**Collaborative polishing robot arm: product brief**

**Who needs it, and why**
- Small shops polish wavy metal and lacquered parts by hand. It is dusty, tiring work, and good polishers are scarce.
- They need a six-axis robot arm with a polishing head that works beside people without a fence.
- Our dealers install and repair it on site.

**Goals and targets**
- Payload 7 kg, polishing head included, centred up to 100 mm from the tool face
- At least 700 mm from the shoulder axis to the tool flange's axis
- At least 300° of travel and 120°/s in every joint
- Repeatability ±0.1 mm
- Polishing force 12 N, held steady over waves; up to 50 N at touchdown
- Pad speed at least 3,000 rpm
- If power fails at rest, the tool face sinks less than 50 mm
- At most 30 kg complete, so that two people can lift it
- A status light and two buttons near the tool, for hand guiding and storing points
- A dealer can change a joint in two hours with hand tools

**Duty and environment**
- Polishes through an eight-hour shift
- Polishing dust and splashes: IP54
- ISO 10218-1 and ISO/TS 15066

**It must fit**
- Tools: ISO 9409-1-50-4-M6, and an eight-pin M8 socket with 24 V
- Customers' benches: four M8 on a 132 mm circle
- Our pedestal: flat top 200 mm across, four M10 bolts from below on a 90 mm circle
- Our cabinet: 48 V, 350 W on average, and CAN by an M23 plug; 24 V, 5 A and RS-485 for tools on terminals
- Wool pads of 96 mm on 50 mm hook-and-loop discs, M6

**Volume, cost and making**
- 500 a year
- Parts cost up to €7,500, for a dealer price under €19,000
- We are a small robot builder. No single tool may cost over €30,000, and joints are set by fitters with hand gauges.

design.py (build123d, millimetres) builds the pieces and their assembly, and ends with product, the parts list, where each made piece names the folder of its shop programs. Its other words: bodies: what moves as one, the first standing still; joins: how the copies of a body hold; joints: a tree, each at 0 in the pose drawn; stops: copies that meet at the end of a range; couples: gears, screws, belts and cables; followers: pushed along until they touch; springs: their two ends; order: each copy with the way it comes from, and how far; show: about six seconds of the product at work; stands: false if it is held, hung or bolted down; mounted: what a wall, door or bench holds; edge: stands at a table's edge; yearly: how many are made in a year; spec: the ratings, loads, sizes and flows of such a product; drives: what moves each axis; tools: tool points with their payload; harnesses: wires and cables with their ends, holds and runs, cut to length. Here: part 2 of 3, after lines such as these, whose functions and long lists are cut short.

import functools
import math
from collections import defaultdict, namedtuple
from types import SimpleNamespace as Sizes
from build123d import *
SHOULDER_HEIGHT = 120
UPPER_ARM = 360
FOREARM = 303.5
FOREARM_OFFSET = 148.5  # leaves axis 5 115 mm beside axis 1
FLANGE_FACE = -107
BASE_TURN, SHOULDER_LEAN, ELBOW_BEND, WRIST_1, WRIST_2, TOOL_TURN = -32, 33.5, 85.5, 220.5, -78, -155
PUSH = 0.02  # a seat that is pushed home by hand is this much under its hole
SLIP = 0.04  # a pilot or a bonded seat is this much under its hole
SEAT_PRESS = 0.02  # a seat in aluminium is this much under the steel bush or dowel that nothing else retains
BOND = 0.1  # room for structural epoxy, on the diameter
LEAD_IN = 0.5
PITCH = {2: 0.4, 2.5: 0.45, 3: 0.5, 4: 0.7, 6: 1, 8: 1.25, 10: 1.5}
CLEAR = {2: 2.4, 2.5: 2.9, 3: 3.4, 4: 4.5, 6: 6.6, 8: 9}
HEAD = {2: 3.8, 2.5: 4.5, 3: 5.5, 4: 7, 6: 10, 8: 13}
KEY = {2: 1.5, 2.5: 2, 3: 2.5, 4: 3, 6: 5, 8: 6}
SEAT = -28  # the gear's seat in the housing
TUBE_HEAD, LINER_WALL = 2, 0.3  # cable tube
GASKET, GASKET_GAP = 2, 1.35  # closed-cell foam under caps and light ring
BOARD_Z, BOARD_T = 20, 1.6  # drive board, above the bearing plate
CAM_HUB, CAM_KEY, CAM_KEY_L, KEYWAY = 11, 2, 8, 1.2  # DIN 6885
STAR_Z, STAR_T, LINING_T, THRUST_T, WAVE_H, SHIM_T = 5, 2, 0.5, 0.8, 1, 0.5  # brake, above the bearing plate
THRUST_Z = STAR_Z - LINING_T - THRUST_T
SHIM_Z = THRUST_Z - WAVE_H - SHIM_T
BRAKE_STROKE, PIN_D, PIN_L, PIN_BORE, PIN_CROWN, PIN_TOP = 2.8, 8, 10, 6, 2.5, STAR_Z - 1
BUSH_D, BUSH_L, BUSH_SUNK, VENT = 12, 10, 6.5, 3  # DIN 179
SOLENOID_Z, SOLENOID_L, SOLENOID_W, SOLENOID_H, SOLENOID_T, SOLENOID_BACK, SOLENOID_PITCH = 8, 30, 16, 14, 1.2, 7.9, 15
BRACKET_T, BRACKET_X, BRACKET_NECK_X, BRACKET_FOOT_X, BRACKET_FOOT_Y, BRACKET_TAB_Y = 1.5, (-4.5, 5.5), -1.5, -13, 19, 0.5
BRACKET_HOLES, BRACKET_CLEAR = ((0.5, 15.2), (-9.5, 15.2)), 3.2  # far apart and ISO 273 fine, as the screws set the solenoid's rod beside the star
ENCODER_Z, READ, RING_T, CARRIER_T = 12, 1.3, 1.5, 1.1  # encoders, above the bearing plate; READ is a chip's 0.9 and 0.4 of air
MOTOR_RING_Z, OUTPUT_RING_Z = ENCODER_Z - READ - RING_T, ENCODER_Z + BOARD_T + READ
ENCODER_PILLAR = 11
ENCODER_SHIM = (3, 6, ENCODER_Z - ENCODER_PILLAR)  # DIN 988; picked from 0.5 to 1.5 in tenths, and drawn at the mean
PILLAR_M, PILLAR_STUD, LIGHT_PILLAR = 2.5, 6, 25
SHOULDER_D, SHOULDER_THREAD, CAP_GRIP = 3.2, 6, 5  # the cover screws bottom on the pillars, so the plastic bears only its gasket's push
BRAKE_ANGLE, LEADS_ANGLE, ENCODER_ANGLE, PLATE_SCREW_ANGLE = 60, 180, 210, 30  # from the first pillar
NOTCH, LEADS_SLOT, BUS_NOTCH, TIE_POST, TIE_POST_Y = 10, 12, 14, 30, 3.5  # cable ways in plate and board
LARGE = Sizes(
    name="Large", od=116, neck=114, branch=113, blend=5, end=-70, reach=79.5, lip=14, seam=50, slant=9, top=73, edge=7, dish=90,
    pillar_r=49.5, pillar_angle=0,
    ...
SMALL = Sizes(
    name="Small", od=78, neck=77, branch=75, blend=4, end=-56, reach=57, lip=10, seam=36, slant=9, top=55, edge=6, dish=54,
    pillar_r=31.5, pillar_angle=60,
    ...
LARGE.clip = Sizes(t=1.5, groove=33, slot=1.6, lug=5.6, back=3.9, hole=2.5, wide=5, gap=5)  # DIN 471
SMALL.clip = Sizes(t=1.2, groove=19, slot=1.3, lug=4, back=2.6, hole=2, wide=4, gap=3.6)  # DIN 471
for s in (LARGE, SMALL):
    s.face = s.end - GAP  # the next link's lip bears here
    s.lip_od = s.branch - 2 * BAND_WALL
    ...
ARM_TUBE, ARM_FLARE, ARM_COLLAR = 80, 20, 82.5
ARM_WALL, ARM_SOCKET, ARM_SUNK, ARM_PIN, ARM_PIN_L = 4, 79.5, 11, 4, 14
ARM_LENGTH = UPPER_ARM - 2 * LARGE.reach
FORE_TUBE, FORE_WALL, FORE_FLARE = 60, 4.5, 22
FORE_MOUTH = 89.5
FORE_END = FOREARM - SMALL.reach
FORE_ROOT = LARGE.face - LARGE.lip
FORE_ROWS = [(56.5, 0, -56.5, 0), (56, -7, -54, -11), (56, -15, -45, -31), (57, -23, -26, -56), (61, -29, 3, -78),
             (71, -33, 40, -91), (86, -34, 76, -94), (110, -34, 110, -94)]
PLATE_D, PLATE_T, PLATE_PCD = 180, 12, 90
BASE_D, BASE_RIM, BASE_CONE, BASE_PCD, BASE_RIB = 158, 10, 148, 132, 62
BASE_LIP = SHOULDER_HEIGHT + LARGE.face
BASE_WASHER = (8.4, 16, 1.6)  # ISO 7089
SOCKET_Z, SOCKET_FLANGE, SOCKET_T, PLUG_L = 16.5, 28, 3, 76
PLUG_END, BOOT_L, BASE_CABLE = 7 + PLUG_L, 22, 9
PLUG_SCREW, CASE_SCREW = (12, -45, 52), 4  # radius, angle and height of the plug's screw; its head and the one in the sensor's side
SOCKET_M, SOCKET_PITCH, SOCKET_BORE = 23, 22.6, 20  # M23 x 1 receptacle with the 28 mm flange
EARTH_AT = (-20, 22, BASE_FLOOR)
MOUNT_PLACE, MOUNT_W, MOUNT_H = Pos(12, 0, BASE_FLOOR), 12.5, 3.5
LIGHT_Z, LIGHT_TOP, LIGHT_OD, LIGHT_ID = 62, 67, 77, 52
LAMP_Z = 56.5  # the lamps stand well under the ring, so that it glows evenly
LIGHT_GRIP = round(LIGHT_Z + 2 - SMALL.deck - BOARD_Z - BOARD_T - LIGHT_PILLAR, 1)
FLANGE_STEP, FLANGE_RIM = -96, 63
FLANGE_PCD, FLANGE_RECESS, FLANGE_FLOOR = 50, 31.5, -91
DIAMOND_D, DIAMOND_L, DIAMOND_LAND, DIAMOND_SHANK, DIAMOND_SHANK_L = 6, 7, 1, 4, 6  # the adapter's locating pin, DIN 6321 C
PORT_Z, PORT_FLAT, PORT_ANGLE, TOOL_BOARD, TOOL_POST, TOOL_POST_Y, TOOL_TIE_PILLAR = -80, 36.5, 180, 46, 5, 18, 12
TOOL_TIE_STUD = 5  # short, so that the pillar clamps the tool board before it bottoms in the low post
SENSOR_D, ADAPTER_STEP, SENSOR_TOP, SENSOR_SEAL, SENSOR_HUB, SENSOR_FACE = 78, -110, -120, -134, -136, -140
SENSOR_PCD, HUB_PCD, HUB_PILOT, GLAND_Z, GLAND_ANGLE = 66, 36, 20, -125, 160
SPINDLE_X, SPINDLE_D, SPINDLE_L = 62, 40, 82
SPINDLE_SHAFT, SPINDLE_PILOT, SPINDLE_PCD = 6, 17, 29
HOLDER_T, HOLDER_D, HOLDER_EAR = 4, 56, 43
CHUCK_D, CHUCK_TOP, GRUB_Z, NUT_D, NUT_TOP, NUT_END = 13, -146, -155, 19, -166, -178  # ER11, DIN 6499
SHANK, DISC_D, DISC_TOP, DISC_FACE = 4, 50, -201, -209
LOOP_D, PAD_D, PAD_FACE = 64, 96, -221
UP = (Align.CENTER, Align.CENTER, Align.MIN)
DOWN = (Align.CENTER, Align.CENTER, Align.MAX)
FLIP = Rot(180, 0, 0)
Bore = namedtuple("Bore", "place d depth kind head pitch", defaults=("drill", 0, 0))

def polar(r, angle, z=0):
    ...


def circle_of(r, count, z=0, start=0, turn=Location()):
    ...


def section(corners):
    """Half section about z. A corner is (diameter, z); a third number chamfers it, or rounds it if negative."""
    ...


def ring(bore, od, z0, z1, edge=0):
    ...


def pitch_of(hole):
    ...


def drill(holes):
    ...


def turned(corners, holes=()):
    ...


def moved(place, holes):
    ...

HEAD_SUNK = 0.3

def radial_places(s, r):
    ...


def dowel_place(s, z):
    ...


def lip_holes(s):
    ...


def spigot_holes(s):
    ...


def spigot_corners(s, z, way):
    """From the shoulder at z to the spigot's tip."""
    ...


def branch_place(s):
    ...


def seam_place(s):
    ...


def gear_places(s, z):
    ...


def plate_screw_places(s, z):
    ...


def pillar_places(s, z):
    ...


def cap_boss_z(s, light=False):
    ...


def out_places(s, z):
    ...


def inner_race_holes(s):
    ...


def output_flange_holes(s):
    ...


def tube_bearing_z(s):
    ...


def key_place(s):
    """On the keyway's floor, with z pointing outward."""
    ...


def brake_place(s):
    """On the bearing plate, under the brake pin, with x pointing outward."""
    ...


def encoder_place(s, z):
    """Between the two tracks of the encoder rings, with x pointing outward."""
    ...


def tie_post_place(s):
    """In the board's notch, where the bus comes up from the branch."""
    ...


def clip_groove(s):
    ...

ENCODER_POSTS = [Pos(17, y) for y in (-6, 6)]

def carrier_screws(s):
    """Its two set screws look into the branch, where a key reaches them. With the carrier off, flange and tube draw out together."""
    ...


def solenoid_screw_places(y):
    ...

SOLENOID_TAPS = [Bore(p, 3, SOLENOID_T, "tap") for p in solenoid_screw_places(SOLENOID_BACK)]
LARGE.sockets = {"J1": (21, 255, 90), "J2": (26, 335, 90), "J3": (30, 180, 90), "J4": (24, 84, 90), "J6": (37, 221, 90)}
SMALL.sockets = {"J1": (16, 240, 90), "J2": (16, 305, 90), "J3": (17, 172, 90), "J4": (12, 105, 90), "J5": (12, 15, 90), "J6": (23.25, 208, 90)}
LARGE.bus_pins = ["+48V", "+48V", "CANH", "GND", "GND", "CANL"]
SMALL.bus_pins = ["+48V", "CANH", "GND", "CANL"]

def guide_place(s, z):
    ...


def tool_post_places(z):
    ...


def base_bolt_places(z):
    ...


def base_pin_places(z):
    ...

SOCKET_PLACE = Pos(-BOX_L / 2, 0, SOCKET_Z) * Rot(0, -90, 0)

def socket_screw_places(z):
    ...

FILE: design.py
def make_base_plug():
    with BuildPart() as plug:
        revolve(section([(0, 7), (16.8, 7), (16.8, 18), (SOCKET_M, 18), (SOCKET_M, 7), (27, 7, 1), (27, 31, 1), (23, 31), (23, 41), (21, 42), (21, 52), (22, 52),
                         (22, 60), (20, 61), (17, PLUG_END, 1.5), (0, PLUG_END)]), Axis.Z)
        with Locations(*circle_of(14.2, 16, 11)):  # grip of the coupling nut
            Cylinder(1.3, 16, align=UP, mode=Mode.SUBTRACT)
        with Locations(polar(*PLUG_SCREW) * Rot(0, 90, 0)):  # the slotted screw that locks the back shell
            Cylinder(CASE_SCREW / 2, 3, align=DOWN)
            Box(CASE_SCREW, 0.6, 0.6, align=DOWN, mode=Mode.SUBTRACT)
    return plug.part


def make_plug_boot():
    return turned([(BASE_CABLE, PLUG_END), (13, PLUG_END), (10.5, PLUG_END + BOOT_L, -0.5), (BASE_CABLE, PLUG_END + BOOT_L)])


# The upper arm is a drawn tube, bonded and pinned in two like collars. The housings' lips cover the pins
COLLAR_PLACES = [Location(), Pos(0, 0, ARM_LENGTH) * FLIP]
COLLAR_SECTION = [(ARM_TUBE - 2 * ARM_WALL, -LARGE.spigot_l, 1), *spigot_corners(LARGE, 0, -1)[::-1], (LARGE.branch, 0), (LARGE.branch, 5, -6), (ARM_COLLAR, ARM_FLARE - 6, -8),
                  (ARM_COLLAR, ARM_FLARE, 0.6), (ARM_SOCKET, ARM_FLARE, 0.4), (ARM_SOCKET, -ARM_SUNK), (ARM_TUBE - 2 * ARM_WALL, -ARM_SUNK)]


def arm_pin_places(r):
    return circle_of(r, 2, -ARM_PIN - 1, 0, Rot(0, 90, 0))


def arm_seat(z, way):
    """The tube's turned end, from its face to the collar's mouth"""
    return [(ARM_SOCKET - BOND, z - way * ARM_SUNK, LEAD_IN), (ARM_SOCKET - BOND, z + way * ARM_FLARE), (ARM_TUBE, z + way * (ARM_FLARE + 0.3))]


COLLAR_HOLES = [*spigot_holes(LARGE), *(Bore(p, ARM_PIN - SEAT_PRESS, (LARGE.spigot - ARM_SOCKET) / 2 + 1.5, "ream") for p in arm_pin_places(LARGE.spigot / 2))]
ARM_HOLES = [Bore(end * p, ARM_PIN, ARM_WALL + 1.5, "ream") for end in COLLAR_PLACES for p in arm_pin_places(ARM_TUBE / 2)]


def make_arm_collar():
    return turned(COLLAR_SECTION, COLLAR_HOLES)


def make_upper_arm():
    bore = ARM_TUBE - 2 * ARM_WALL
    return turned([(bore, -ARM_SUNK), *arm_seat(0, 1), *arm_seat(ARM_LENGTH, -1)[::-1], (bore, ARM_LENGTH + ARM_SUNK)], ARM_HOLES)


WRIST_PLACE = Pos(FOREARM, 0, -FOREARM_OFFSET) * Rot(0, 180, 0)  # joint 4 on the forearm
FORE_SPIGOT = WRIST_PLACE * branch_place(SMALL)
FORE_HOLES = [*moved(Pos(0, 0, LARGE.face), lip_holes(LARGE)), *moved(FORE_SPIGOT, spigot_holes(SMALL))]


def forearm_sweep(end, walls):
    """The bend and the tube as far as x = end, each section smaller by its wall; the last wall holds for the rest."""
    start, near, _, far = FORE_ROWS[-1]
    sections, tube = [], [start + (end - start) * k / 7 for k in range(1, 8)]
    for k, (x0, z0, x1, z1) in enumerate([*FORE_ROWS, *((x, near, x, far) for x in tube)]):
        a, b = Vector(x0, 0, FORE_ROOT + z0), Vector(x1, 0, FORE_ROOT + z1)
        with BuildSketch(Plane((a + b) / 2, x_dir=a - b, z_dir=(a - b).cross(Vector(0, 1, 0)))) as round_section:
            Circle((a - b).length / 2 - walls[min(k, len(walls) - 1)])
        sections.append(round_section.sketch.face())
    with BuildPart() as bend:
        with BuildLine() as spine:
            Spline([face.center() for face in sections])
        sweep(sections, spine.line, multisection=True)
    return bend.part


@functools.cache
def forearm_skin():
    with BuildPart() as skin:
        add(forearm_sweep(FORE_END - 5, [0]))
        add(FORE_SPIGOT * turned([(0, 0), (SMALL.branch, 0), (SMALL.branch, 4, -5), (FORE_TUBE - 4, FORE_FLARE), (0, FORE_FLARE)]))
    return skin.part


@functools.cache
def forearm_room():
    return forearm_sweep(FORE_END + SMALL.lip + 8, [(LARGE.branch - LARGE.way) / 2, 9, 5.5, FORE_WALL])


def make_forearm():
    with BuildPart() as forearm:
        add(forearm_skin())
        add(FORE_SPIGOT * turned([(0, 0), *spigot_corners(SMALL, 0, -1), (0, -SMALL.spigot_l)]))
        add(forearm_room(), mode=Mode.SUBTRACT)
        with Locations((0, 0, FORE_ROOT)):  # the cored edge is cleaned for the wires
            Cylinder(FORE_MOUTH / 2, 3, align=DOWN, mode=Mode.SUBTRACT)
        lip = [(LARGE.spigot, FORE_ROOT), (LARGE.lip_od, FORE_ROOT), (LARGE.lip_od, LARGE.face), (LARGE.spigot, LARGE.face, 0.3)]
        add(turned(lip, [hole for hole in FORE_HOLES if hole.kind == "sink"]))
        drill(hole for hole in FORE_HOLES if hole.kind != "sink")
    return forearm.part


# ---- Tool flange and polishing head
def flange_bolt_places(z):
    return circle_of(FLANGE_PCD / 2, 4, z, 45, FLIP)


def sensor_screw_places(z):
    return circle_of(SENSOR_PCD / 2, 4, z, 0, FLIP)


def hub_screw_places(z):
    return circle_of(HUB_PCD / 2, 4, z, 45, FLIP)


def spindle_screw_places(z):
    return circle_of(SPINDLE_PCD / 2, 4, z, 45, FLIP)


PORT_PLACE = polar(PORT_FLAT, PORT_ANGLE, PORT_Z) * Rot(0, 90, 0)
FLANGE_LIP = SMALL.face - SMALL.lip
FLANGE_SECTION = [(0, FLANGE_FACE + 6), (FLANGE_RECESS, FLANGE_FACE + 6), (FLANGE_RECESS, FLANGE_FACE, LEAD_IN), (FLANGE_RIM, FLANGE_FACE, LEAD_IN), (FLANGE_RIM, FLANGE_STEP),
                  (SMALL.branch, FLANGE_STEP, 1.5), (SMALL.branch, FLANGE_LIP), (SMALL.lip_od, FLANGE_LIP), (SMALL.lip_od, SMALL.face), (SMALL.spigot, SMALL.face, 0.3),
                  (SMALL.spigot, FLANGE_LIP), (SMALL.way, FLANGE_LIP), (SMALL.way, FLANGE_FLOOR), (0, FLANGE_FLOOR)]
FLANGE_HOLES = [*(Bore(p, 6, 10, "tap") for p in flange_bolt_places(FLANGE_FACE)), Bore(polar(FLANGE_PCD / 2, 0, FLANGE_FACE) * FLIP, DIAMOND_D, DIAMOND_L + 1, "ream"),
                *(Bore(p, PILLAR_M, 7, "tap") for p in tool_post_places(FLANGE_FLOOR)),
                Bore(PORT_PLACE * Pos(0, 0, 1), 13, 1, "flat"), Bore(PORT_PLACE, 8, 13, "tap", pitch=0.5),
                *moved(Pos(0, 0, SMALL.face), lip_holes(SMALL))]


def make_tool_flange():
    return turned(FLANGE_SECTION, FLANGE_HOLES)


def make_tool_socket():  # M8, IEC 61076-2-104
    with BuildPart() as socket:
        revolve(section([(0, -10), (8, -10, 0.4), (8, 0), (9.5, 0), (9.5, 7, 0.4), (8, 7), (8, 2), (5.4, 2), (5.4, 6.5), (0, 6.5)]), Axis.Z)
        with BuildSketch():
            RegularPolygon(5, 6, major_radius=False)
        extrude(amount=2)
    return socket.part


ADAPTER_SECTION = [(HUB_PILOT, SENSOR_TOP, LEAD_IN), (SENSOR_D, SENSOR_TOP, 0.3), (SENSOR_D, ADAPTER_STEP, 1), (FLANGE_RIM, ADAPTER_STEP), (FLANGE_RIM, FLANGE_FACE, 0.3),
                   (FLANGE_RECESS - SLIP, FLANGE_FACE), (FLANGE_RECESS - SLIP, FLANGE_FACE + 4, LEAD_IN), (HUB_PILOT, FLANGE_FACE + 4)]
ADAPTER_HOLES = [*(Bore(p, 11, 7, "flat") for p in flange_bolt_places(SENSOR_TOP)), *(Bore(p, CLEAR[6], 6) for p in flange_bolt_places(SENSOR_TOP + 7)),
                 *(Bore(p, 4, 6, "tap") for p in sensor_screw_places(SENSOR_TOP)), Bore(polar(FLANGE_PCD / 2, 0, FLANGE_FACE), DIAMOND_SHANK, DIAMOND_SHANK_L + 1, "ream")]


def make_sensor_adapter():
    return turned(ADAPTER_SECTION, ADAPTER_HOLES)


def make_diamond_pin():
    """Relieved toward and away from the flange's axis: it only clocks the adapter, which its pilot centres."""
    head, shank = DIAMOND_D - 0.01, DIAMOND_SHANK + 0.015  # g6 and n6
    with BuildPart() as pin:
        revolve(section([(0, -DIAMOND_SHANK_L), (shank, -DIAMOND_SHANK_L, LEAD_IN), (shank, 0), (head, 0), (head, DIAMOND_L, 0.8), (0, DIAMOND_L)]), Axis.Z)
        with BuildSketch():
            with PolarLocations(0, 2):
                Polygon((DIAMOND_LAND / 2, head / 2), (shank / 2 + 0.1, 0), (DIAMOND_LAND / 2, -head / 2), (head, -head / 2), (head, head / 2), align=None)
        extrude(amount=DIAMOND_L, mode=Mode.SUBTRACT)
    return pin.part


SENSOR_SCREW_Z = SENSOR_TOP - 7
GLAND_PLACE = polar(SENSOR_D / 2 + 5, GLAND_ANGLE, GLAND_Z) * Rot(0, 90, 0)
SIDE_SCREW_PLACE = polar(SENSOR_D / 2, 24, SENSOR_TOP - 4) * Rot(0, 90, 0)
SENSOR_WELLS = [Bore(p, 7.5, SENSOR_SCREW_Z - SENSOR_FACE) for p in sensor_screw_places(SENSOR_FACE)]
HUB_TAPS = [Bore(p, 4, 7.5, "tap") for p in hub_screw_places(SENSOR_FACE)]


def make_sensor_body():
    with BuildPart() as body:
        revolve(section([(0, SENSOR_TOP + 2), (HUB_PILOT - SLIP, SENSOR_TOP + 2, 0.3), (HUB_PILOT - SLIP, SENSOR_TOP), (SENSOR_D, SENSOR_TOP, 0.3), (SENSOR_D, SENSOR_SEAL),
                         (54, SENSOR_SEAL), (54, SENSOR_TOP - 3), (0, SENSOR_TOP - 3)]), Axis.Z)
        with Locations(*circle_of(14, 3, SENSOR_FACE + 11, 30)):  # the three gauged beams
            Box(28, 5, 4, align=UP)
        with Locations(GLAND_PLACE):
            Cylinder(3.5, 6, align=DOWN)
        with Locations(SIDE_SCREW_PLACE):  # a screw of the case, sunk in its side
            Cylinder(CASE_SCREW / 2 + 0.5, 2, align=DOWN, mode=Mode.SUBTRACT)
        with Locations(SIDE_SCREW_PLACE * Pos(0, 0, -0.3)):
            Cylinder(CASE_SCREW / 2, 2, align=DOWN)
            add(hex_socket(0, KEY[2], 1), mode=Mode.SUBTRACT)
        drill([*SENSOR_WELLS, *(Bore(p, CLEAR[4], 7) for p in sensor_screw_places(SENSOR_SCREW_Z))])
    return body.part


def make_sensor_hub():
    return turned([(0, SENSOR_FACE - 2), (HUB_PILOT - SLIP, SENSOR_FACE - 2, 0.3), (HUB_PILOT - SLIP, SENSOR_FACE), (SENSOR_D, SENSOR_FACE, 0.8), (SENSOR_D, SENSOR_HUB),
                   (46, SENSOR_HUB), (46, SENSOR_FACE + 10), (16, SENSOR_FACE + 10), (16, SENSOR_FACE + 11), (0, SENSOR_FACE + 11)], [*SENSOR_WELLS, *HUB_TAPS])


def make_sensor_seal():
    return turned(ring(SENSOR_D - 4, SENSOR_D - 0.4, SENSOR_HUB - 0.2, SENSOR_SEAL + 0.2))


HOLDER_HOLES = [*(Bore(p, CLEAR[4], HOLDER_T, "sink", 2.24 * 4) for p in hub_screw_places(0)),
                *(Bore(Pos(SPINDLE_X, 0) * p, CLEAR[3], HOLDER_T, "sink", 2.24 * 3) for p in spindle_screw_places(0))]


def make_spindle_bracket():
    lean = math.degrees(math.acos((HOLDER_D - HOLDER_EAR) / 2 / SPINDLE_X))
    with BuildPart() as bracket:
        with BuildSketch():
            with BuildLine():
                hub = CenterArc((0, 0), HOLDER_D / 2, lean, 360 - 2 * lean)
                ear = CenterArc((SPINDLE_X, 0), HOLDER_EAR / 2, -lean, 2 * lean)
                Line(hub @ 1, ear @ 0)
                Line(ear @ 1, hub @ 0)
            make_face()
            Circle(HUB_PILOT / 2, mode=Mode.SUBTRACT)
            with Locations((SPINDLE_X, 0)):
                Circle(SPINDLE_PILOT / 2, mode=Mode.SUBTRACT)
        extrude(amount=HOLDER_T)
        drill(HOLDER_HOLES)
    return bracket.part


SPINDLE_TOP = SENSOR_FACE + SPINDLE_L
SPINDLE_TAPS = [Bore(p, 3, 5.5, "tap") for p in spindle_screw_places(SENSOR_FACE)]


def make_spindle_motor():
    z0, z1, d = SENSOR_FACE, SPINDLE_TOP, SPINDLE_D
    return turned([(SPINDLE_SHAFT + 0.1, z0 - 3), (SPINDLE_PILOT - SLIP, z0 - 3, 0.3), (SPINDLE_PILOT - SLIP, z0), (d, z0, 0.5), (d, z0 + 5), (d - 0.8, z0 + 5.4), (d, z0 + 5.8),
                   (d, z1 - 10), (d - 1.5, z1 - 9), (d - 1.5, z1, 1), (d - 7, z1), (d - 7, z1 - 1), (12, z1 - 1), (12, z1), (0, z1),
                   (0, z1 - 5), (SPINDLE_SHAFT + 0.1, z1 - 5), (SPINDLE_SHAFT + 0.1, z1 - 14), (19, z1 - 14), (19, z0 + 10), (SPINDLE_SHAFT + 0.1, z0 + 10)], SPINDLE_TAPS)


def make_spindle_rotor():
    z0, z1, d = SENSOR_FACE + 10.2, SPINDLE_TOP - 14.2, SPINDLE_SHAFT - PUSH
    with BuildPart() as rotor:
        revolve(section([(0, GRUB_Z - 5), (d, GRUB_Z - 5, 0.4), (d, z0), (18, z0), (18, z1), (d, z1), (d, z1 + 8), (0, z1 + 8)]), Axis.Z)
        with Locations((0, SPINDLE_SHAFT / 2, GRUB_Z)):  # flat for the set screw
            Box(SPINDLE_SHAFT, 1, 10, mode=Mode.SUBTRACT)
    return rotor.part


GRUB_PLACE = Pos(0, CHUCK_D / 2, GRUB_Z) * Rot(-90, 0, 0)
CHUCK_NOSE = NUT_END + 4
COLLET_TOP = CHUCK_NOSE + 12


def make_chuck():
    return turned([(11, CHUCK_NOSE), (14, CHUCK_NOSE, 0.4), (14, NUT_TOP + 1), (CHUCK_D, NUT_TOP + 2), (CHUCK_D, CHUCK_TOP, 0.5), (SPINDLE_SHAFT, CHUCK_TOP, 0.3),
                   (SPINDLE_SHAFT, GRUB_Z - 5), (4, GRUB_Z - 5), (4, COLLET_TOP + 1), (7.6, COLLET_TOP + 1), (7.6, COLLET_TOP)], [Bore(GRUB_PLACE, 4, 4.5, "tap")])


def make_collet():
    bore = SHANK - SLIP  # drawn shut on the shank
    with BuildPart() as collet:
        revolve(section([(bore, NUT_END), (8, NUT_END), (11, NUT_END + 2.5), (11, CHUCK_NOSE), (7.6, COLLET_TOP), (bore, COLLET_TOP)]), Axis.Z)
        with Locations(*circle_of(4, 3, NUT_END), *circle_of(4, 3, NUT_END + 2, 60)):  # slit from both ends
            Box(6, 0.4, COLLET_TOP - NUT_END - 2, align=UP, mode=Mode.SUBTRACT)
    return collet.part


def make_collet_nut():
    with BuildPart() as nut:
        revolve(section([(8, NUT_END), (NUT_D, NUT_END, 1.2), (NUT_D, NUT_TOP, 0.6), (14, NUT_TOP), (14, NUT_END + 2.5), (11, NUT_END + 2.5)]), Axis.Z)
        with Locations(*circle_of(17 / 2 + 1, 6, NUT_END)):  # spanner flats
            Box(2, 10, 7, align=UP, mode=Mode.SUBTRACT)
    return nut.part


def make_arbor():
    with BuildPart() as arbor:
        revolve(section([(0, DISC_TOP - 5), (6, DISC_TOP - 5, 0.5), (6, DISC_TOP), (13, DISC_TOP), (13, DISC_TOP + 1), (SHANK, DISC_TOP + 1), (SHANK, COLLET_TOP, 0.3), (0, COLLET_TOP)]), Axis.Z)
        with BuildSketch(Plane.XY.offset(DISC_TOP + 1)):
            RegularPolygon(3, 6, major_radius=False)
        extrude(amount=4)
    return arbor.part


def make_backing_disc():
    return turned([(0, DISC_FACE), (DISC_D, DISC_FACE, -0.8), (DISC_D, DISC_FACE + 4, -1.5), (18, DISC_TOP), (6, DISC_TOP), (6, DISC_TOP - 6.5), (0, DISC_TOP - 6.5)])


def make_loop_cloth():
    return turned(ring(0, LOOP_D, DISC_FACE - 1, DISC_FACE))


def make_wool_pad():
    back, crest = DISC_FACE - 1, DISC_FACE + 2.5
    return turned([(0, PAD_FACE), (PAD_D, PAD_FACE, -7), (PAD_D, crest, -7), (LOOP_D + 4, crest, -4), (LOOP_D, DISC_FACE), (LOOP_D, back), (0, back)])


# ---- Standard parts
def hex_socket(z, across, depth):
    with BuildPart() as key:
        with BuildSketch(Plane.XY.offset(z)):
            RegularPolygon(across / 2, 6, major_radius=False)
        extrude(amount=-depth)
    return key.part


def make_screw(standard, m, length):
    tip = [(0, -length), (m, -length, 0.12 * m)]
    top, key, head = {"ISO4762": (m, KEY[m], [(m, 0), (HEAD[m], 0), (HEAD[m], m, 0.1 * m)]),
                      "ISO7380": (0.55 * m, KEY[m] - 0.5, [(m, 0), (1.9 * m, 0), (1.9 * m, 0.12 * m), (m, 0.55 * m)]),
                      "ISO10642": (0, KEY[m] - 0.5, [(m, -0.62 * m), (2.24 * m, 0)]),
                      "ISO4026": (0, m / 2, [(m, 0, 0.1 * m)])}[standard]
    with BuildPart() as screw:
        revolve(section([*tip, *head, (0, top)]), Axis.Z)
        add(hex_socket(top, key, 0.45 * m), mode=Mode.SUBTRACT)
    return screw.part


def make_shoulder_screw(shoulder):
    m, tip = PILLAR_M, -shoulder - SHOULDER_THREAD
    with BuildPart() as screw:
        revolve(section([(0, tip), (m, tip, 0.3), (m, -shoulder), (SHOULDER_D, -shoulder), (SHOULDER_D, 0), (HEAD[m], 0), (HEAD[m], m, 0.25), (0, m)]), Axis.Z)
        add(hex_socket(m, KEY[m], 0.45 * m), mode=Mode.SUBTRACT)
    return screw.part


def make_dowel(d, length):
    return turned(ring(0, d, 0, length, 0.1 * d))


def pillar_stud(length):
    return TOOL_TIE_STUD if length == TOOL_TIE_PILLAR else PILLAR_STUD


def make_pillar(length):
    with BuildPart() as pillar:
        with BuildSketch():
            RegularPolygon(2.5, 6, major_radius=False, rotation=30)
        extrude(amount=length)
        Cylinder(PILLAR_M / 2, pillar_stud(length), align=DOWN)
        drill([Bore(Pos(0, 0, length), PILLAR_M, min(8, length - 0.5))])
    return pillar.part


def ball_track(bore, od, width, play):
    land, ball = bore + 0.32 * (od - bore) + play, 0.2 * (od - bore)
    return [(land, 0), (land, (width - ball) / 2), (land + 2 * ball, width / 2), (land, (width + ball) / 2), (land, width)]


def make_inner_ring(bore, od, width):
    return turned([(bore, 0, 0.3), *ball_track(bore, od, width, 0), (bore, width, 0.3)])


def make_outer_ring(bore, od, width):
    return turned([(od, 0, 0.3), *ball_track(bore, od, width, 0.1), (od, width, 0.3)])


def make_lip_seal(bore, od, width):
    """A case with one lip, which faces -z."""
    side = (od - bore) / 2
    return turned([(od, 0), (od, width, 0.4), (bore + 0.4 * side, width), (bore, 0.4 * width), (bore, 0.2 * width), (bore + 0.5 * side, 0.2 * width),
                   (bore + 0.9 * side, 0.7 * width), (od - 0.7 * side, 0.7 * width), (od - 0.7 * side, 0)])


def make_output_seal(bore, od, width):
    """DIN 3760 form AS: the open side and the main lip face the grease at +z, and a dust lip faces out."""
    side = (od - bore) / 2
    lips = [(0.6, 0), (0.5, 0.15), (0, 0.05), (0, 0.12), (0.35, 0.35), (0, 0.65), (0, 0.8), (0.5, 0.8), (0.9, 0.3), (1.3, 0.3), (1.3, 1)]
    return turned([(od, width, 0.2), (od, 0), *((bore + across * side, along * width) for across, along in lips)])


def make_wave_spring(bore, od):  # drawn as the ring that its waves fill when pressed
    return turned(ring(bore, od, 0, WAVE_H))


def make_washer(bore, od, thickness):
    return turned(ring(bore, od, 0, thickness))


def make_circlip(c):
    inner, across = c.groove / 2, (c.gap + c.wide) / 2
    down = math.sqrt((inner + c.lug - c.hole) ** 2 - across ** 2)
    with BuildPart() as circlip:
        with BuildSketch():
            with Locations((0, 0.2 * c.back)):
                Circle(inner + 0.8 * c.back)
            with Locations((-across, 0), (across, 0)):  # lugs
                Rectangle(c.wide, inner + c.lug, align=(Align.CENTER, Align.MAX))
            Circle(inner + c.lug, mode=Mode.INTERSECT)
            Circle(inner, mode=Mode.SUBTRACT)
            Rectangle(c.gap, inner + 2 * c.lug, align=(Align.CENTER, Align.MAX), mode=Mode.SUBTRACT)
            with Locations((-across, -down), (across, -down)):
                Circle(c.hole / 2, mode=Mode.SUBTRACT)
        extrude(amount=c.t)
    return circlip.part


# ---- Ties for the head's two leads, which are squeezed into one bundle at +x of the link
BUNDLE_D, TIE_T, TIE_W = 5, 1.2, 3.6


def lead_seat(link):
    return Pos(link / 2 + BUNDLE_D / 2 + 0.1, 0)


def make_tie_mount():
    with BuildPart() as mount:
        Box(MOUNT_W, MOUNT_W, 1, align=UP)
        Box(6, 4, MOUNT_H, align=UP)
        with Locations((0, 0, 1)):
            Box(3.2, 4, 1.5, align=UP, mode=Mode.SUBTRACT)
    return mount.part


def make_tie(link, heads, leads=True):
    """Pulled tight round the link, with or without the leads under it, and cropped."""
    seat = lead_seat(link).position
    leaves = math.degrees(math.acos((link - BUNDLE_D) / 2 / seat.X))
    with BuildPart() as tie:
        with BuildSketch():
            for grow, mode in ((TIE_T, Mode.ADD), (0, Mode.SUBTRACT)):
                if leads:
                    with BuildLine():
                        large = CenterArc((0, 0), link / 2 + grow, leaves, 360 - 2 * leaves)
                        small = CenterArc(seat, BUNDLE_D / 2 + grow, -leaves, 2 * leaves)
                        Line(large @ 1, small @ 0)
                        Line(small @ 1, large @ 0)
                    make_face(mode=mode)
                else:
                    Circle(link / 2 + grow, mode=mode)
        extrude(amount=TIE_W / 2, both=True)
        with Locations(*[polar(link / 2 + 2.5, angle) for angle in heads]):  # two ties in a row are one piece with two heads
            Box(4.6, 6.4, 6.2)
    return tie.part


# ---- Where each link stands
BASE = Pos(0, 0, PLATE_T)
JOINT = {1: BASE * Pos(0, 0, SHOULDER_HEIGHT) * Rot(0, 0, BASE_TURN)}
JOINT[2] = JOINT[1] * Pos(LARGE.span, 0, 0) * Rot(0, 90, 0) * Rot(0, 0, 180 + SHOULDER_LEAN)
JOINT[3] = JOINT[2] * Pos(UPPER_ARM, 0, 0) * Rot(0, 0, 180)
FORE = JOINT[3] * Rot(0, 0, 180 + ELBOW_BEND)
JOINT[4] = FORE * WRIST_PLACE
JOINT[5] = JOINT[4] * Rot(0, 0, WRIST_1) * Pos(0, 0, -SMALL.span) * Rot(0, -90, 0)
JOINT[6] = JOINT[5] * Rot(0, 0, WRIST_2) * Pos(0, 0, -SMALL.span) * Rot(0, -90, 0)
TOOL = JOINT[6] * Rot(0, 0, TOOL_TURN)
SPINDLE = TOOL * Pos(SPINDLE_X, 0, 0)
ARM_TIE = JOINT[2] * Pos(UPPER_ARM / 2, 0, 0) * Rot(0, 90, 0) * Rot(0, 0, -90)
FORE_TIE = FORE * Pos(114, 0, -FOREARM_OFFSET) * Rot(0, 90, 0) * Rot(0, 0, -72)
WRIST_TIE = JOINT[6] * branch_place(SMALL) * Pos(0, 0, -SMALL.lip - TIE_W / 2) * Rot(0, 0, 180)  # on the hand's side of the band, so that it parts the slack for axis 6 from that for axes 4 and 5
TIES = {"Wrist tie": (WRIST_TIE, SMALL.branch), "Forearm tie": (FORE_TIE, FORE_TUBE + 0.1), "Upper arm tie": (ARM_TIE, ARM_TUBE)}

# Each axis: its name, size, the body that carries the housing, the body that carries the output, and the lip that the output plugs into
AXES = {1: ("base", LARGE, "turret", "base", BASE * Pos(0, 0, BASE_LIP)),
        2: ("shoulder", LARGE, "upper arm", "turret", JOINT[1] * branch_place(LARGE)),
        3: ("elbow", LARGE, "upper arm", "forearm", FORE * Pos(0, 0, LARGE.face)),
        4: ("wrist 1", SMALL, "forearm", "wrist", JOINT[5] * branch_place(SMALL)),
        5: ("wrist 2", SMALL, "wrist", "hand", JOINT[6] * branch_place(SMALL)),
        6: ("flange", SMALL, "hand", "tool", TOOL * Pos(0, 0, SMALL.face))}
LINKS = ["base", "turret", "upper arm", "forearm", "wrist", "hand", "tool"]

PLACES, BODIES, JOINS, ORDER = defaultdict(list), defaultdict(list, {link: [] for link in LINKS}), [], []


def point(place, *local):
    return [round(v, 3) for v in (place * Pos(*local or (0, 0, 0))).position]


def way(place, *local):
    return [round(v, 6) for v in (place * Pos(*local or (0, 0, 1))).position - place.position]


def put(steps, piece, body, places, side=1, travel=40, join=None):
    """Adds copies of a piece, and the step that brings them: from +z or -z (side) of their place, or from a given direction."""
    places = places if isinstance(places, list) else [places]
    names = [f"{piece}-{len(PLACES[piece]) + k + 1}" for k in range(len(places))]
    PLACES[piece] += places
    BODIES[body] += names
    if side:
        steps.append({"put": list(names), "from": side if isinstance(side, list) else way(places[0], 0, 0, side), "travel": travel})
    else:  # it comes with the step before
        steps[-1]["put"] += names
    JOINS.extend([name, *join] for name in names if join)
    return names[0]


def put_group(steps, name, group, direction, travel):
    steps += [{"group": name, "steps": group}, {"put": ["@" + name], "from": direction, "travel": travel}]


def build_joint(k):
    """One joint module, built on the bench."""
    axis, s, case, out, lip = AXES[k]
    at, turning, rotor, brake = JOINT[k], lip * Pos(0, 0, -s.face), f"{axis} motor", f"{axis} brake"
    steps, n, j = [], s.name + " ", Sizes()
    on = lambda places, frame=at: [frame * p for p in places]
    deck, pin_at = lambda z: at * Pos(0, 0, s.deck + z), at * brake_place(s)
    j.housing = put(steps, n + "housing", case, at)
    put(steps, n + "shaft seal", case, at * Pos(0, 0, SEAT), -1, 60, (j.housing, "press"))
    j.stator = put(steps, n + "stator", case, at, 1, 100, (j.housing, "glue"))
    j.winding = put(steps, n + "winding", case, on([Pos(0, 0, s.stack_z + s.stack), Pos(0, 0, s.stack_z) * FLIP]), 0)

    # The rotor cartridge: the hub is pressed on while the shaft's free end stands on an anvil, and the clutch's slip is measured
    group, clutch = [], []
    shaft = put(group, n + "motor shaft", rotor, at)
    put(group, "Key", rotor, at * key_place(s), 1, 10, (shaft, "glue"))
    j.rotor = put(group, n + "rotor", rotor, at, -1, 90, (shaft, "glue"))
    put(group, n + "bearing inner ring", rotor, at * Pos(0, 0, s.ledge), 1, 40, (shaft, "press"))
    rear = put(group, n + "bearing outer ring", case, at * Pos(0, 0, s.ledge), 0)
    j.plate = put(group, n + "bearing plate", case, at, 1, 40, (rear, "glue"))
    put(group, "Pin bush", case, pin_at * Pos(0, 0, -BUSH_SUNK), 1, 20, (j.plate, "press"))
    hub = put(clutch, n + "brake hub", rotor, at, join=(shaft, "press"))
    put(clutch, n + "lining", rotor, deck(STAR_Z + STAR_T), -1, 20, (hub, "glue"))
    j.star = put(clutch, n + "brake star", f"{axis} clutch", deck(STAR_Z) * Rot(0, 0, s.pillar_angle + BRAKE_ANGLE), -1, 20)
    j.lining = put(clutch, n + "lining", rotor, deck(STAR_Z - LINING_T), -1, 20)
    put(clutch, n + "thrust washer", rotor, deck(THRUST_Z), -1, 20, (j.lining, "glue"))
    put(clutch, n + "friction spring", rotor, deck(THRUST_Z - WAVE_H), -1, 20)
    put(clutch, n + "shim", rotor, deck(SHIM_Z), -1, 20)
    put(clutch, n + "circlip", rotor, at * Pos(0, 0, clip_groove(s)[1]))
    clutch[-1] = {"put": clutch[-1]["put"], "in_place": "opened"}
    put_group(group, f"{axis} clutch set", clutch, way(at), 30)
    put(group, n + "tube bearing outer ring", rotor, at * Pos(0, 0, tube_bearing_z(s)), 1, 20, (hub, "press"))
    put(group, n + "tube bearing inner ring", out, at * Pos(0, 0, tube_bearing_z(s)), 0)
    put_group(steps, f"{axis} rotor", group, way(at), 150)
    put(steps, "Screw M3x16", case, on(plate_screw_places(s, s.deck)), 1, 70)

    j.flexspline = put(steps, n + "flexspline", case, at, -1, 70)
    put(steps, n + "crossed roller outer ring", case, at, 0)
    put(steps, n + "crossed roller inner ring", out, turning, 0)
    j.spline = put(steps, n + "circular spline", out, turning, 0)
    put(steps, f"Screw M{s.m}x{s.gear_screw}", case, on(gear_places(s, s.race_z)), 1, 70)
    j.cam = put(steps, n + "wave generator", rotor, at, -1, 40)
    put(steps, n + "bearing inner ring", rotor, at * Pos(0, 0, s.front_z), -1, 30, (shaft, "press"))  # drawn on by a bolt through the hollow shaft
    put(steps, n + "bearing outer ring", out, turning * Pos(0, 0, s.front_z), 0)
    put(steps, n + "output seal", case, at * Pos(0, 0, s.end), -1, 30, (j.housing, "press"))
    group = []
    j.flange = put(group, n + "output flange", out, turning)
    j.tube = put(group, n + "cable tube", out, turning, -1, 140, (j.flange, "glue"))
    put(group, n + "tube liner", out, turning, -1, 140, (j.tube, "stake"))
    put(group, n + "preload spring", out, turning * Pos(0, 0, s.front_z - WAVE_H), 1, 130)
    put_group(steps, f"{axis} output", group, way(at, 0, 0, -1), 140)
    put(steps, f"Screw M{s.m}x{s.out_screw}", out, on(out_places(s, s.out_z), turning), 1, 50)

    j.spring = put(steps, "Brake spring", case, pin_at * Pos(0, 0, -BUSH_SUNK), 1, 60)
    j.pin = put(steps, "Brake pin", f"{axis} pin", pin_at, 1, 60)
    group = []
    j.solenoid = put(group, "Solenoid", case, pin_at)
    j.plunger = put(group, "Plunger", brake, pin_at, 0)
    j.bracket = put(group, "Solenoid bracket", case, pin_at, way(pin_at, 0, 1, 0), 20)
    put(group, "Button screw M3x3", case, on(solenoid_screw_places(SOLENOID_BACK + BRACKET_T), pin_at), 1, 20)
    put_group(steps, f"{axis} brake set", group, way(at), 70)
    put(steps, "Button screw M3x8", case, [pin_at * Pos(x, y, BRACKET_T) for x, y in BRACKET_HOLES], 1, 60)

    put(steps, n + "encoder ring", rotor, deck(MOTOR_RING_Z), 1, 50, (hub, "glue"))
    put(steps, "Encoder shim", case, on(ENCODER_POSTS, at * encoder_place(s, 0)), 1, 60)  # picked to the measured height of the motor's ring
    put(steps, f"Pillar {ENCODER_PILLAR}", case, on(ENCODER_POSTS, at * encoder_place(s, ENCODER_SHIM[2])), 1, 60)
    j.encoder = put(steps, "Encoder board", case, at * encoder_place(s, ENCODER_Z), 1, 50)
    put(steps, "Button screw M2.5x5", case, on(ENCODER_POSTS, at * encoder_place(s, ENCODER_Z + BOARD_T)), 1, 50)
    group = []
    carrier = put(group, n + "output encoder carrier", out, at)
    put(group, n + "encoder ring", out, deck(OUTPUT_RING_Z + RING_T) * FLIP, 1, 20, (carrier, "glue"))
    put_group(steps, f"{axis} output encoder, set on a 0.4 feeler", group, way(at), 50)
    for hole in carrier_screws(s):  # tightened while the ring rests on the feeler over its reader; the feeler is then drawn out, and the gap tried over one turn
        put(steps, "Set screw M2x3", out, at * hole.place, 1, 12)
    j.post = put(steps, f"Pillar {TIE_POST}", case, at * tie_post_place(s), 1, 60)
    put(steps, f"Pillar {BOARD_Z}", case, on(pillar_places(s, s.deck)), 1, 60)
    j.board = put(steps, n + "drive board", case, deck(BOARD_Z), 1, 50)
    j.guide = put(steps, "Cable guide", case, at * guide_place(s, s.deck + BOARD_Z + BOARD_T), 1, 40, (j.board, "glue"))
    put(steps, f"Pillar {LIGHT_PILLAR if k == 6 else BOARD_Z}", case, on(pillar_places(s, s.deck + BOARD_Z + BOARD_T)), 1, 50)
    j.steps = steps
    return j


def prepare_lip(s, lip, body, owner, steps):
    put(steps, "Dowel 3x8", body, lip * dowel_place(s, -s.lip - 4), 1, 30, (owner, "press"))
    put(steps, s.name + " tip gasket", body, lip * Pos(0, 0, -s.lip), 1, 30, (owner, "glue"))


def fasten(s, lip, body):
    """The radial screws of one interface, and the band that is stretched over them."""
    for place in radial_places(s, s.lip_od / 2 - HEAD_SUNK):
        put(ORDER, f"Countersunk screw M{s.radial_m}x{s.radial_l}", body, lip * place, 1, 15)
    put(ORDER, s.name + " band", body, lip)
    ORDER[-1] = {"put": ORDER[-1]["put"], "in_place": "opened"}


# ---- The arm, from the base out. Screws and pillars in metal take medium thread locker; the earth screw and the covers' screws go in dry
MODULE = {k: build_joint(k) for k in AXES}
for k, (axis, s, case, out, lip) in AXES.items():
    prepare_lip(s, JOINT[k] * branch_place(s), case, MODULE[k].housing, MODULE[k].steps)

put(ORDER, "Mounting plate", "base", Location())
put(ORDER, "Dowel 6x16", "base", base_pin_places(PLATE_T - 8), join=("Mounting plate-1", "press"))
put(ORDER, "Base", "base", BASE)
put(ORDER, "Washer M8", "base", [BASE * p for p in base_bolt_places(BASE_RIM)], 1, 70)
put(ORDER, "Screw M8x20", "base", [BASE * p for p in base_bolt_places(BASE_RIM + BASE_WASHER[2])], 1, 70)
bench = []  # the socket gets its leads on the bench
put(bench, "Base socket", "base", BASE * SOCKET_PLACE)
put_group(ORDER, "inlet", bench, way(SOCKET_PLACE), 40)
put(ORDER, "Screw M3x8", "base", [BASE * SOCKET_PLACE * p for p in socket_screw_places(SOCKET_T)])
put(ORDER, "Earth screw", "base", BASE * Pos(*EARTH_AT), 1, 60)
put(ORDER, "Tie mount", "base", BASE * MOUNT_PLACE, 1, 60, ("Base-1", "glue"))
prepare_lip(LARGE, AXES[1][4], "base", "Base-1", ORDER)
for k in (1, 2):
    put_group(ORDER, AXES[k][0] + " joint", MODULE[k].steps, way(JOINT[k]), 40)
    fasten(LARGE, AXES[k][4], AXES[k][3])
bench, ARM = [], JOINT[2] * branch_place(LARGE)
put(bench, "Upper arm", "upper arm", ARM)
for end in COLLAR_PLACES:
    collar = put(bench, "Arm collar", "upper arm", ARM * end, -1, 40, ("Upper arm-1", "glue"))
    for place in arm_pin_places(LARGE.spigot / 2 - HEAD_SUNK - ARM_PIN_L):
        put(bench, f"Dowel {ARM_PIN}x{ARM_PIN_L}", "upper arm", ARM * end * place, 1, 25, (collar, "press"))
put_group(ORDER, "upper arm link", bench, way(ARM), 40)
fasten(LARGE, JOINT[2] * branch_place(LARGE), "upper arm")
put_group(ORDER, "elbow joint", MODULE[3].steps, way(JOINT[3], -1, 0, 0), 40)
fasten(LARGE, JOINT[3] * branch_place(LARGE), "upper arm")
bench = []
prepare_lip(LARGE, AXES[3][4], "forearm", put(bench, "Forearm", "forearm", FORE), bench)
put_group(ORDER, "forearm link", bench, way(FORE, 0, 0, -1), 40)
fasten(LARGE, AXES[3][4], "forearm")
for k in (4, 5, 6):
    put_group(ORDER, AXES[k][0] + " joint", MODULE[k].steps, way(JOINT[k], -1, 0, 0), 30)
    fasten(SMALL, JOINT[k] * branch_place(SMALL), AXES[k][2])

bench = []
prepare_lip(SMALL, AXES[6][4], "tool", put(bench, "Tool flange", "tool", TOOL), bench)
put(bench, f"Pillar {TOOL_POST}", "tool", [TOOL * p for p in tool_post_places(FLANGE_FLOOR)], 1, 50)
put(bench, "Tool board", "tool", TOOL * Pos(0, 0, FLANGE_FLOOR + TOOL_POST))
TOOL_TIE, screw = (TOOL * p for p in tool_post_places(FLANGE_FLOOR + TOOL_POST + BOARD_T))
TOOL_TIE_POST = put(bench, f"Pillar {TOOL_TIE_PILLAR}", "tool", TOOL_TIE)
put(bench, "Button screw M2.5x5", "tool", screw)
put(bench, "Tool socket", "tool", TOOL * PORT_PLACE)
put_group(ORDER, "tool flange set", bench, way(TOOL, 0, 0, -1), 30)
fasten(SMALL, AXES[6][4], "tool")

for k, (axis, s, case, out, lip) in AXES.items():
    put(ORDER, s.name + " gasket", case, JOINT[k] * seam_place(s), way(JOINT[k]), 40, (MODULE[k].housing, "glue"))
    put(ORDER, "Light cap" if k == 6 else s.name + " cap", case, JOINT[k], 1, 45)
    if k < 6:
        put(ORDER, "Cap screw", case, [JOINT[k] * p for p in pillar_places(s, cap_boss_z(s) + CAP_GRIP)], 1, 25)
put(ORDER, "Light board", "hand", JOINT[6] * Pos(0, 0, LAMP_Z - BOARD_T))
put(ORDER, "Key pad", "hand", JOINT[6])
put(ORDER, "Light gasket", "hand", JOINT[6] * Pos(0, 0, LIGHT_Z - GASKET_GAP), join=("Light cap-1", "glue"))
put(ORDER, "Light ring", "hand", JOINT[6])
put(ORDER, "Light ring screw", "hand", [JOINT[6] * p for p in pillar_places(SMALL, LIGHT_Z + 2)], 1, 30)

# ---- The polishing head
bench = []
put(bench, "Sensor adapter", "tool", TOOL)
put(bench, "Diamond pin", "tool", TOOL * polar(FLANGE_PCD / 2, 0, FLANGE_FACE), 1, 20, ("Sensor adapter-1", "press"))
put_group(ORDER, "adapter set", bench, way(TOOL, 0, 0, -1), 20)
put(ORDER, "Screw M6x14", "tool", [TOOL * p for p in flange_bolt_places(SENSOR_TOP + 7)], 1, 30)
put(ORDER, "Sensor body", "tool", TOOL, -1, 20)
put(ORDER, "Sensor seal", "tool", TOOL, 0)
put(ORDER, "Sensor hub", "tool", TOOL, 0)
put(ORDER, "Screw M4x12", "tool", [TOOL * p for p in sensor_screw_places(SENSOR_SCREW_Z)], 1, 30)
bench = []
put(bench, "Spindle bracket", "tool", TOOL * Pos(0, 0, SENSOR_FACE - HOLDER_T))
put(bench, "Spindle motor", "tool", SPINDLE)
put(bench, "Spindle rotor", "spindle", SPINDLE, 0)
put(bench, "Countersunk screw M3x8", "tool", [SPINDLE * p for p in spindle_screw_places(SENSOR_FACE - HOLDER_T)], 1, 30)
put(bench, "Chuck", "spindle", SPINDLE, -1, 20)
put(bench, "Set screw", "spindle", SPINDLE * GRUB_PLACE, 1, 15)
put_group(ORDER, "spindle set", bench, way(TOOL, 0, 0, -1), 20)
put(ORDER, "Countersunk screw M4x10", "tool", [TOOL * p for p in hub_screw_places(SENSOR_FACE - HOLDER_T)], 1, 20)
put(ORDER, "Collet", "spindle", SPINDLE, -1, 20)
put(ORDER, "Collet nut", "spindle", SPINDLE, -1, 20)
put(ORDER, "Arbor", "spindle", SPINDLE, -1, 20, ("Collet-1", "clamp"))
put(ORDER, "Backing disc", "spindle", SPINDLE, -1, 15)
put(ORDER, "Loop cloth", "spindle", SPINDLE, 0)
put(ORDER, "Wool pad", "spindle", SPINDLE, 0)
put(ORDER, "Base plug", "base", BASE * SOCKET_PLACE)
put(ORDER, "Plug boot", "base", BASE * SOCKET_PLACE, 0)
for tie, body, place, link in (("Upper arm tie", "upper arm", ARM_TIE, "Upper arm-1"), ("Forearm tie", "forearm", FORE_TIE, "Forearm-1"), ("Wrist tie", "hand", WRIST_TIE, MODULE[6].housing)):
    put(ORDER, tie, body, place, join=(link, "tie"))
    ORDER[-1] = {"put": ORDER[-1]["put"], "in_place": "tied"}


# ---- What each piece is
def threads(holes):
    return [{"male": False, "d": h.d, "pitch": pitch_of(h), "from": point(h.place), "to": point(h.place, 0, 0, -h.depth)} for h in holes if h.kind == "tap"]


def thread(male, d, pitch, z0, z1):
    return {"male": male, "d": d, "pitch": pitch, "from": [0, 0, z0], "to": [0, 0, z1]}


PIECES = {}


def made(name, material, finish, holes=(), **more):
    PIECES[name] = {"folder": name.lower().replace(" ", "_"), "material": material, "finish": finish, **more}
    if threads(holes):
        PIECES[name]["threads"] = threads(holes)


def bought(name, sold_as, material, finish, grams, **more):
    PIECES[name] = {"bought": sold_as, "material": material, "finish": finish, "grams": grams, **more}


CASTING, BAR, RED, SILVER = "aluminium A356", "aluminium 6061-T6", "#8c0f1a paint", "#cfd0d6 paint"  # the foundry treats the castings to T6
LARGE.gear_name = "strain wave reducer size 25, 100:1, hat type with crossed roller bearing and keyed cam, 87 N m"
SMALL.gear_name = "strain wave reducer size 17, 120:1, hat type with keyed cam, 24 N m, on a slim crossed roller bearing made to order"
LARGE.motor_name = "frameless torque motor 85 x 18, bore 51, 1.9 N m, 48 V"
SMALL.motor_name = "frameless torque motor 50 x 8, bore 26, 0.25 N m, 48 V, without Hall sensors"
LARGE.grams = Sizes(flexspline=110, spline=180, cam=150, inner=440, outer=480, stator=299, winding=60, rotor=155, bearing=26, tube_bearing=6, ring=10, seal=8, wave=2.5, lining=0.5, shim=2.5, clip=4, liner=3.8)
SMALL.grams = Sizes(flexspline=45, spline=65, cam=55, inner=110, outer=120, stator=40, winding=20, rotor=33, bearing=8, tube_bearing=3, ring=4.5, seal=3, wave=0.6, lining=0.3, shim=1.2, clip=1.3, liner=1.6)
# Between linings of friction 0.38 the stars slip at 1.8 and 0.29 N m: 185 and 35 N m at the joints, over 1.5 times their greatest load and under the gears' peak
LARGE.wave, SMALL.wave = Sizes(t=0.5, free=2.4, force=120), Sizes(t=0.25, free=1.7, force=31)
LARGE.poles, SMALL.poles = 64, 32
for s in (LARGE, SMALL):
    n, g = s.name + " ", s.grams
    made(n + "housing", CASTING, RED)
    made(n + "cap", "PC-ABS", SILVER)
    made(n + "gasket", "foam", "light grey rubber")
    made(n + "tip gasket", "foam", "light grey rubber")
    made(n + "band", "silicone", "#d4d5d6 plastic")
    made(n + "output flange", "aluminium 7075-T6", "aluminium", output_flange_holes(s))
    made(n + "motor shaft", "alloy steel 42CrMo4", "bright steel")
    made(n + "cable tube", BAR, "aluminium")
    made(n + "bearing plate", BAR, "aluminium")
    made(n + "brake hub", "steel C45", "bright steel")
    made(n + "brake star", "steel C45", "blackened steel")
    made(n + "thrust washer", "stainless spring steel 301", "steel")
    made(n + "output encoder carrier", BAR, "aluminium")
    made(n + "drive board", "FR4", "green")
    for part, grams in (("flexspline", g.flexspline), ("circular spline", g.spline), ("wave generator", g.cam), ("crossed roller inner ring", g.inner), ("crossed roller outer ring", g.outer)):
        bought(n + part, s.gear_name, "alloy steel", "bright steel", grams)
    PIECES[n + "crossed roller inner ring"]["threads"] = threads(inner_race_holes(s))
    bought(n + "stator", s.motor_name, "laminated silicon steel", "steel", g.stator)
    bought(n + "winding", s.motor_name, "copper, potted", "copper", g.winding)
    bought(n + "rotor", s.motor_name, "steel ring with neodymium magnets", "nickel", g.rotor)
    for part, size, grams in (("bearing", s.bearing, g.bearing), ("tube bearing", s.tube_bearing, g.tube_bearing)):
        for race, share in (("inner", 0.35), ("outer", 0.65)):
            bought(f"{n}{part} {race} ring", "thin section ball bearing {} x {} x {}, sealed".format(*size), "bearing steel", "bright steel", round(share * grams, 1))
    bought(n + "shaft seal", "rotary lip seal {} x {} x {}, NBR".format(*s.shaft_seal), "rubber NBR", "black rubber", g.seal)
    bought(n + "output seal", "rotary lip seal {} x {} x {} with dust lip, NBR, made to order".format(*s.seal), "rubber NBR", "black rubber", g.seal)
    bought(n + "tube liner", f"thin-wall PTFE sleeve {s.tube_bore} x {LINER_WALL}, cut to length", "PTFE", "white plastic", g.liner, flexible=True)
    bought(n + "preload spring", f"wave spring washer for a bearing of {s.bearing[1]} mm", "spring steel", "blackened steel", 1, flexible=True)
    bought(n + "friction spring", f"wave spring washer {s.star_seat} x {s.clutch} x {s.wave.t}, three waves, free height {s.wave.free}, {s.wave.force} N at {WAVE_H}", "spring steel", "blackened steel", g.wave, flexible=True)
    bought(n + "lining", f"dry friction lining {s.star_seat + 1} x {s.clutch} x {LINING_T}, friction 0.35 to 0.41", "resin-bonded friction material", "#5a4a3a plastic", g.lining)
    bought(n + "shim", f"shim ring {s.star_seat} x {s.clutch} x {SHIM_T}, steel, DIN 988", "steel", "bright steel", g.shim)
    bought(n + "circlip", f"shaft circlip DIN 471 {s.star_seat} x {s.clip.t}, groove {s.clip.groove} x {s.clip.slot}", "spring steel", "blackened steel", g.clip, flexible=True)
    bought(n + "encoder ring", f"axial nonius encoder ring {s.ring[1]} x {s.ring[0]} x {RING_T}, {s.poles} and {s.poles - 1} pole pairs, poles of 1.5 mm", "ferrite on a steel back", "dark grey plastic", g.ring)

made("Mounting plate", "mild steel S235", "#6b6660 paint")
made("Base", CASTING, SILVER)
made("Upper arm", BAR, "aluminium")
made("Arm collar", BAR, SILVER)
made("Forearm", CASTING, SILVER)
made("Light cap", "PC-ABS", SILVER)
made("Light ring", "PC", "#c8f5cd plastic")
made("Light gasket", "foam", "light grey rubber")
made("Key pad", "silicone", "#d4d5d6 plastic")
made("Light board", "FR4", "white")
made("Tool board", "FR4", "green")
made("Encoder board", "FR4", "green")
made("Cable guide", "PA6", "white plastic")
made("Tool flange", BAR, "aluminium", FLANGE_HOLES)
made("Sensor adapter", BAR, "aluminium")
made("Spindle bracket", BAR, "aluminium")
made("Brake pin", "steel C45", "bright steel")
made("Brake spring", "spring steel", "steel")
made("Solenoid bracket", "stainless steel 304", "steel")
SOLENOID_NAME = "pull or push solenoid 12 V, 5 W, frame 30 x 16 x 14, conical pole, holding 8 N, without its spring, plunger and pin cut to order"
SENSOR_NAME = "six-axis force and torque sensor 78 x 20, 200 N, 8 N m, 24 V 1 W, RS-485"
SPINDLE_NAME = "DC spindle motor 40 x 82, 24 V 85 W, 4000 rpm, 0.2 N m"
PLUG_NAME = "circular cable plug, M23 size, 6 pins, 28 A, with its bend relief boot"
PAD_NAME = "wool polishing pad on its hook-and-loop backing disc of 50 mm, M6"
bought("Key", f"parallel key DIN6885 A {CAM_KEY} x {CAM_KEY} x {CAM_KEY_L}, steel C45", "steel C45", "bright steel", 0.2)
bought("Solenoid", SOLENOID_NAME, "zinc steel and copper", "zinc steel", 24, threads=threads(SOLENOID_TAPS))
bought("Plunger", SOLENOID_NAME, "nickel-plated steel", "steel", 4.4)
bought("Encoder shim", "shim ring {} x {} x {}, steel, DIN 988, picked from 0.5 to 1.5".format(*ENCODER_SHIM), "steel", "bright steel", 0.17)
bought("Pin bush", f"press-in drill bush DIN 179 A {PIN_D} x {BUSH_D} x {BUSH_L}, hardened and ground", "hardened steel", "bright steel", 5)
# Both sockets and the sealing screws come with a captive O-ring under the flange or head, which is drawn as part of them
for name, grip in (("Cap screw", CAP_GRIP), ("Light ring screw", LIGHT_GRIP)):
    bought(name, f"self-sealing socket shoulder screw M2.5 x {SHOULDER_THREAD}, shoulder {SHOULDER_D} x {grip}, with a nylon locking patch", "stainless steel", "steel", round(0.45 + 0.06 * grip, 1),
           threads=[thread(True, PILLAR_M, PITCH[PILLAR_M], -grip, -grip - SHOULDER_THREAD)])
bought("Base socket", "circular flange socket, M23 size, 6 pins, 28 A, IP67", "nickel-plated brass", "dark grey steel", 45, threads=[thread(True, SOCKET_M, 1, 7, 18)])
bought("Base plug", PLUG_NAME, "nickel-plated brass", "#6f6f73 paint", 110, threads=[thread(False, SOCKET_M, 1, 7, 18)])
bought("Plug boot", PLUG_NAME, "TPE", "light grey rubber", 1.2)
bought("Tool socket", "M8 panel socket, 8 pins, 30 V, 1.5 A, IP67", "nickel-plated brass", "nickel", 5, threads=[thread(True, 8, 0.5, 0, -10)])
bought("Sensor body", SENSOR_NAME, "stainless steel", "chrome", 200)
bought("Sensor seal", SENSOR_NAME, "rubber NBR", "black rubber", 1)
bought("Sensor hub", SENSOR_NAME, "aluminium", "chrome", 75, threads=threads(HUB_TAPS))
bought("Spindle motor", SPINDLE_NAME, "steel", "black paint", 360, threads=threads(SPINDLE_TAPS))
bought("Spindle rotor", SPINDLE_NAME, "steel", "bright steel", 120)
bought("Chuck", "ER11 collet chuck for a 6 mm shaft", "hardened steel", "bright steel", 20, threads=[thread(True, 14, 0.75, CHUCK_NOSE, NUT_TOP + 1), *threads([Bore(GRUB_PLACE, 4, 4, "tap")])])
bought("Collet", f"ER11 spring collet {SHANK} mm", "spring steel", "bright steel", 6)
bought("Diamond pin", f"diamond locating pin DIN 6321 C, {DIAMOND_D} g6 x {DIAMOND_L}, shank {DIAMOND_SHANK} n6", "hardened steel", "bright steel", 1.4)
bought("Collet nut", "ER11 A clamping nut M14 x 0.75", "hardened steel", "blackened steel", 11, threads=[thread(False, 14, 0.75, NUT_TOP, NUT_END + 2.5)])
bought("Arbor", f"pad arbor M6 with {SHANK} mm shank", "hardened steel", "bright steel", 6.5, threads=[thread(True, 6, 1, DISC_TOP, DISC_TOP - 5)])
bought("Backing disc", PAD_NAME, "polyurethane", "#f2e63c plastic", 14, threads=[thread(False, 6, 1, DISC_TOP, DISC_TOP - 6.5)])
bought("Loop cloth", PAD_NAME, "fabric", "black fabric", 1)
bought("Wool pad", PAD_NAME, "wool felt", "#efebe0 felt", 14)
for name in TIES:
    bought(name, f"nylon cable tie {TIE_W} x 300, black", "nylon", "black plastic", 1)
bought("Tie mount", f"self-adhesive cable tie mount {MOUNT_W} x {MOUNT_W}", "nylon", "white plastic", 0.5)
for length in (TOOL_POST, ENCODER_PILLAR, TOOL_TIE_PILLAR, BOARD_Z, LIGHT_PILLAR, TIE_POST):
    bought(f"Pillar {length}", f"male-female hexagon standoff M2.5 x {length} + {pillar_stud(length)}, 5 across flats, brass", "brass", "brass", round(0.16 * length, 1),
           threads=[thread(True, PILLAR_M, PITCH[PILLAR_M], 0, -pillar_stud(length)), thread(False, PILLAR_M, PITCH[PILLAR_M], length, max(length - 8, 0.5))])
STANDARDS = {"Screw": "ISO4762", "Button screw": "ISO7380", "Countersunk screw": "ISO10642", "Set screw": "ISO4026", "Dowel": "ISO2338", "Washer": "ISO7089"}
for name in PLACES:
    kind, _, size = name.rpartition(" ")
    if kind in STANDARDS:
        PIECES[name] = {"bought": f"{STANDARDS[kind]} {size}"}
PIECES["Set screw"] = {"bought": "ISO4026 M4x4"}
PIECES["Earth screw"] = {"bought": "ISO4762 M4x5"}


# ---- Wiring
# +48 V, 8 A: from the cabinet's fused supply; by the base cable and the bus, which goes from board to board through each hollow shaft
# The bus bears the 8 A as far as wrist 1. Each small drive board has a 4 A fuse at its inlet J2, and the tool board one of 1 A
# The cabinet's braking resistor lies on the arm's side of its stop contactor and takes what the motors give back; each board has a suppressor diode
# The stop button opens that contactor and puts the resistor across the bus. Under 34 V the 12 V converters shut off, and with them gate drivers and solenoids
# The cabinet charges the boards' 1 mF through a resistor before that contactor closes
# +12 V, 1 A: stepped down on each drive board for its gate drivers and brake; the sixth also feeds the light ring
# +5 V, 0.23 A: stepped down from that, for the encoders (0.13 A) and the regulator of the logic's +3.3 V (0.1 A)
# +24 V, 0.6 A: made on the tool board for the M8 socket
# Each motor: the three half bridges of its drive board, J3, by its motor leads. Each brake: Q7 of that board, J4, by its brake leads; it closes without power
# A solenoid pulls in on 12 V for 0.2 s; Q7 then chops it to 0.18 A, read on a shunt, so that warm or cold it holds over twice its spring's force.
# That is under a quarter of its power with the coil at 90 C, which it bears all day. If the current fails, the drive stops its motor
# Both encoders of a joint: its encoder board, J6, by its encoder lead. The two keys: J5 of the sixth board. Commands: CAN, in the bus
# Spindle (24 V, 4.2 A) and force sensor (24 V, RS-485): from the cabinet, by the head's leads, which are tied along the arm with a service loop between each two ties
LOOP = 24  # height of the wires' bends over the board
LARGE.phase_wire, SMALL.phase_wire = ("AWG16 PTFE", 9), ("AWG22 PTFE", 3.4)
BUS_AMPS = {1: 8, 2: 7, 3: 5, 4: 3, 5: 2.2, 6: 1.3, 7: 0.4}
BUS_LENGTH = {1: 245, 2: 193, 3: 324, 4: 463, 5: 134, 6: 134, 7: 130}  # from tie to tie
LARGE.tails, SMALL.tails = {"J1": 41, "J2": 42}, {"J1": 37, "J2": 37}  # from each bus plug to its tie
LARGE.lead_lengths, SMALL.lead_lengths = (16, 70, 31, 45), (15, 65, 28, 34)  # motor, before and behind its dab of silicone; brake; encoders
COLOURS = ["white", "brown", "green", "yellow", "grey", "pink", "blue", "red"]  # DIN 47100
HARNESSES = []


def harness(name, after, ends, runs, **more):
    HARNESSES.append({"name": name, "after": after, "ends": ends, "runs": runs, **more})


def plug(k, ref, **more):
    return {"board": MODULE[k].board, "ref": ref, **more}


def over_board(k, r, angle, height):
    return point(JOINT[k] * polar(r, angle, AXES[k][1].deck + BOARD_Z + BOARD_T + height))
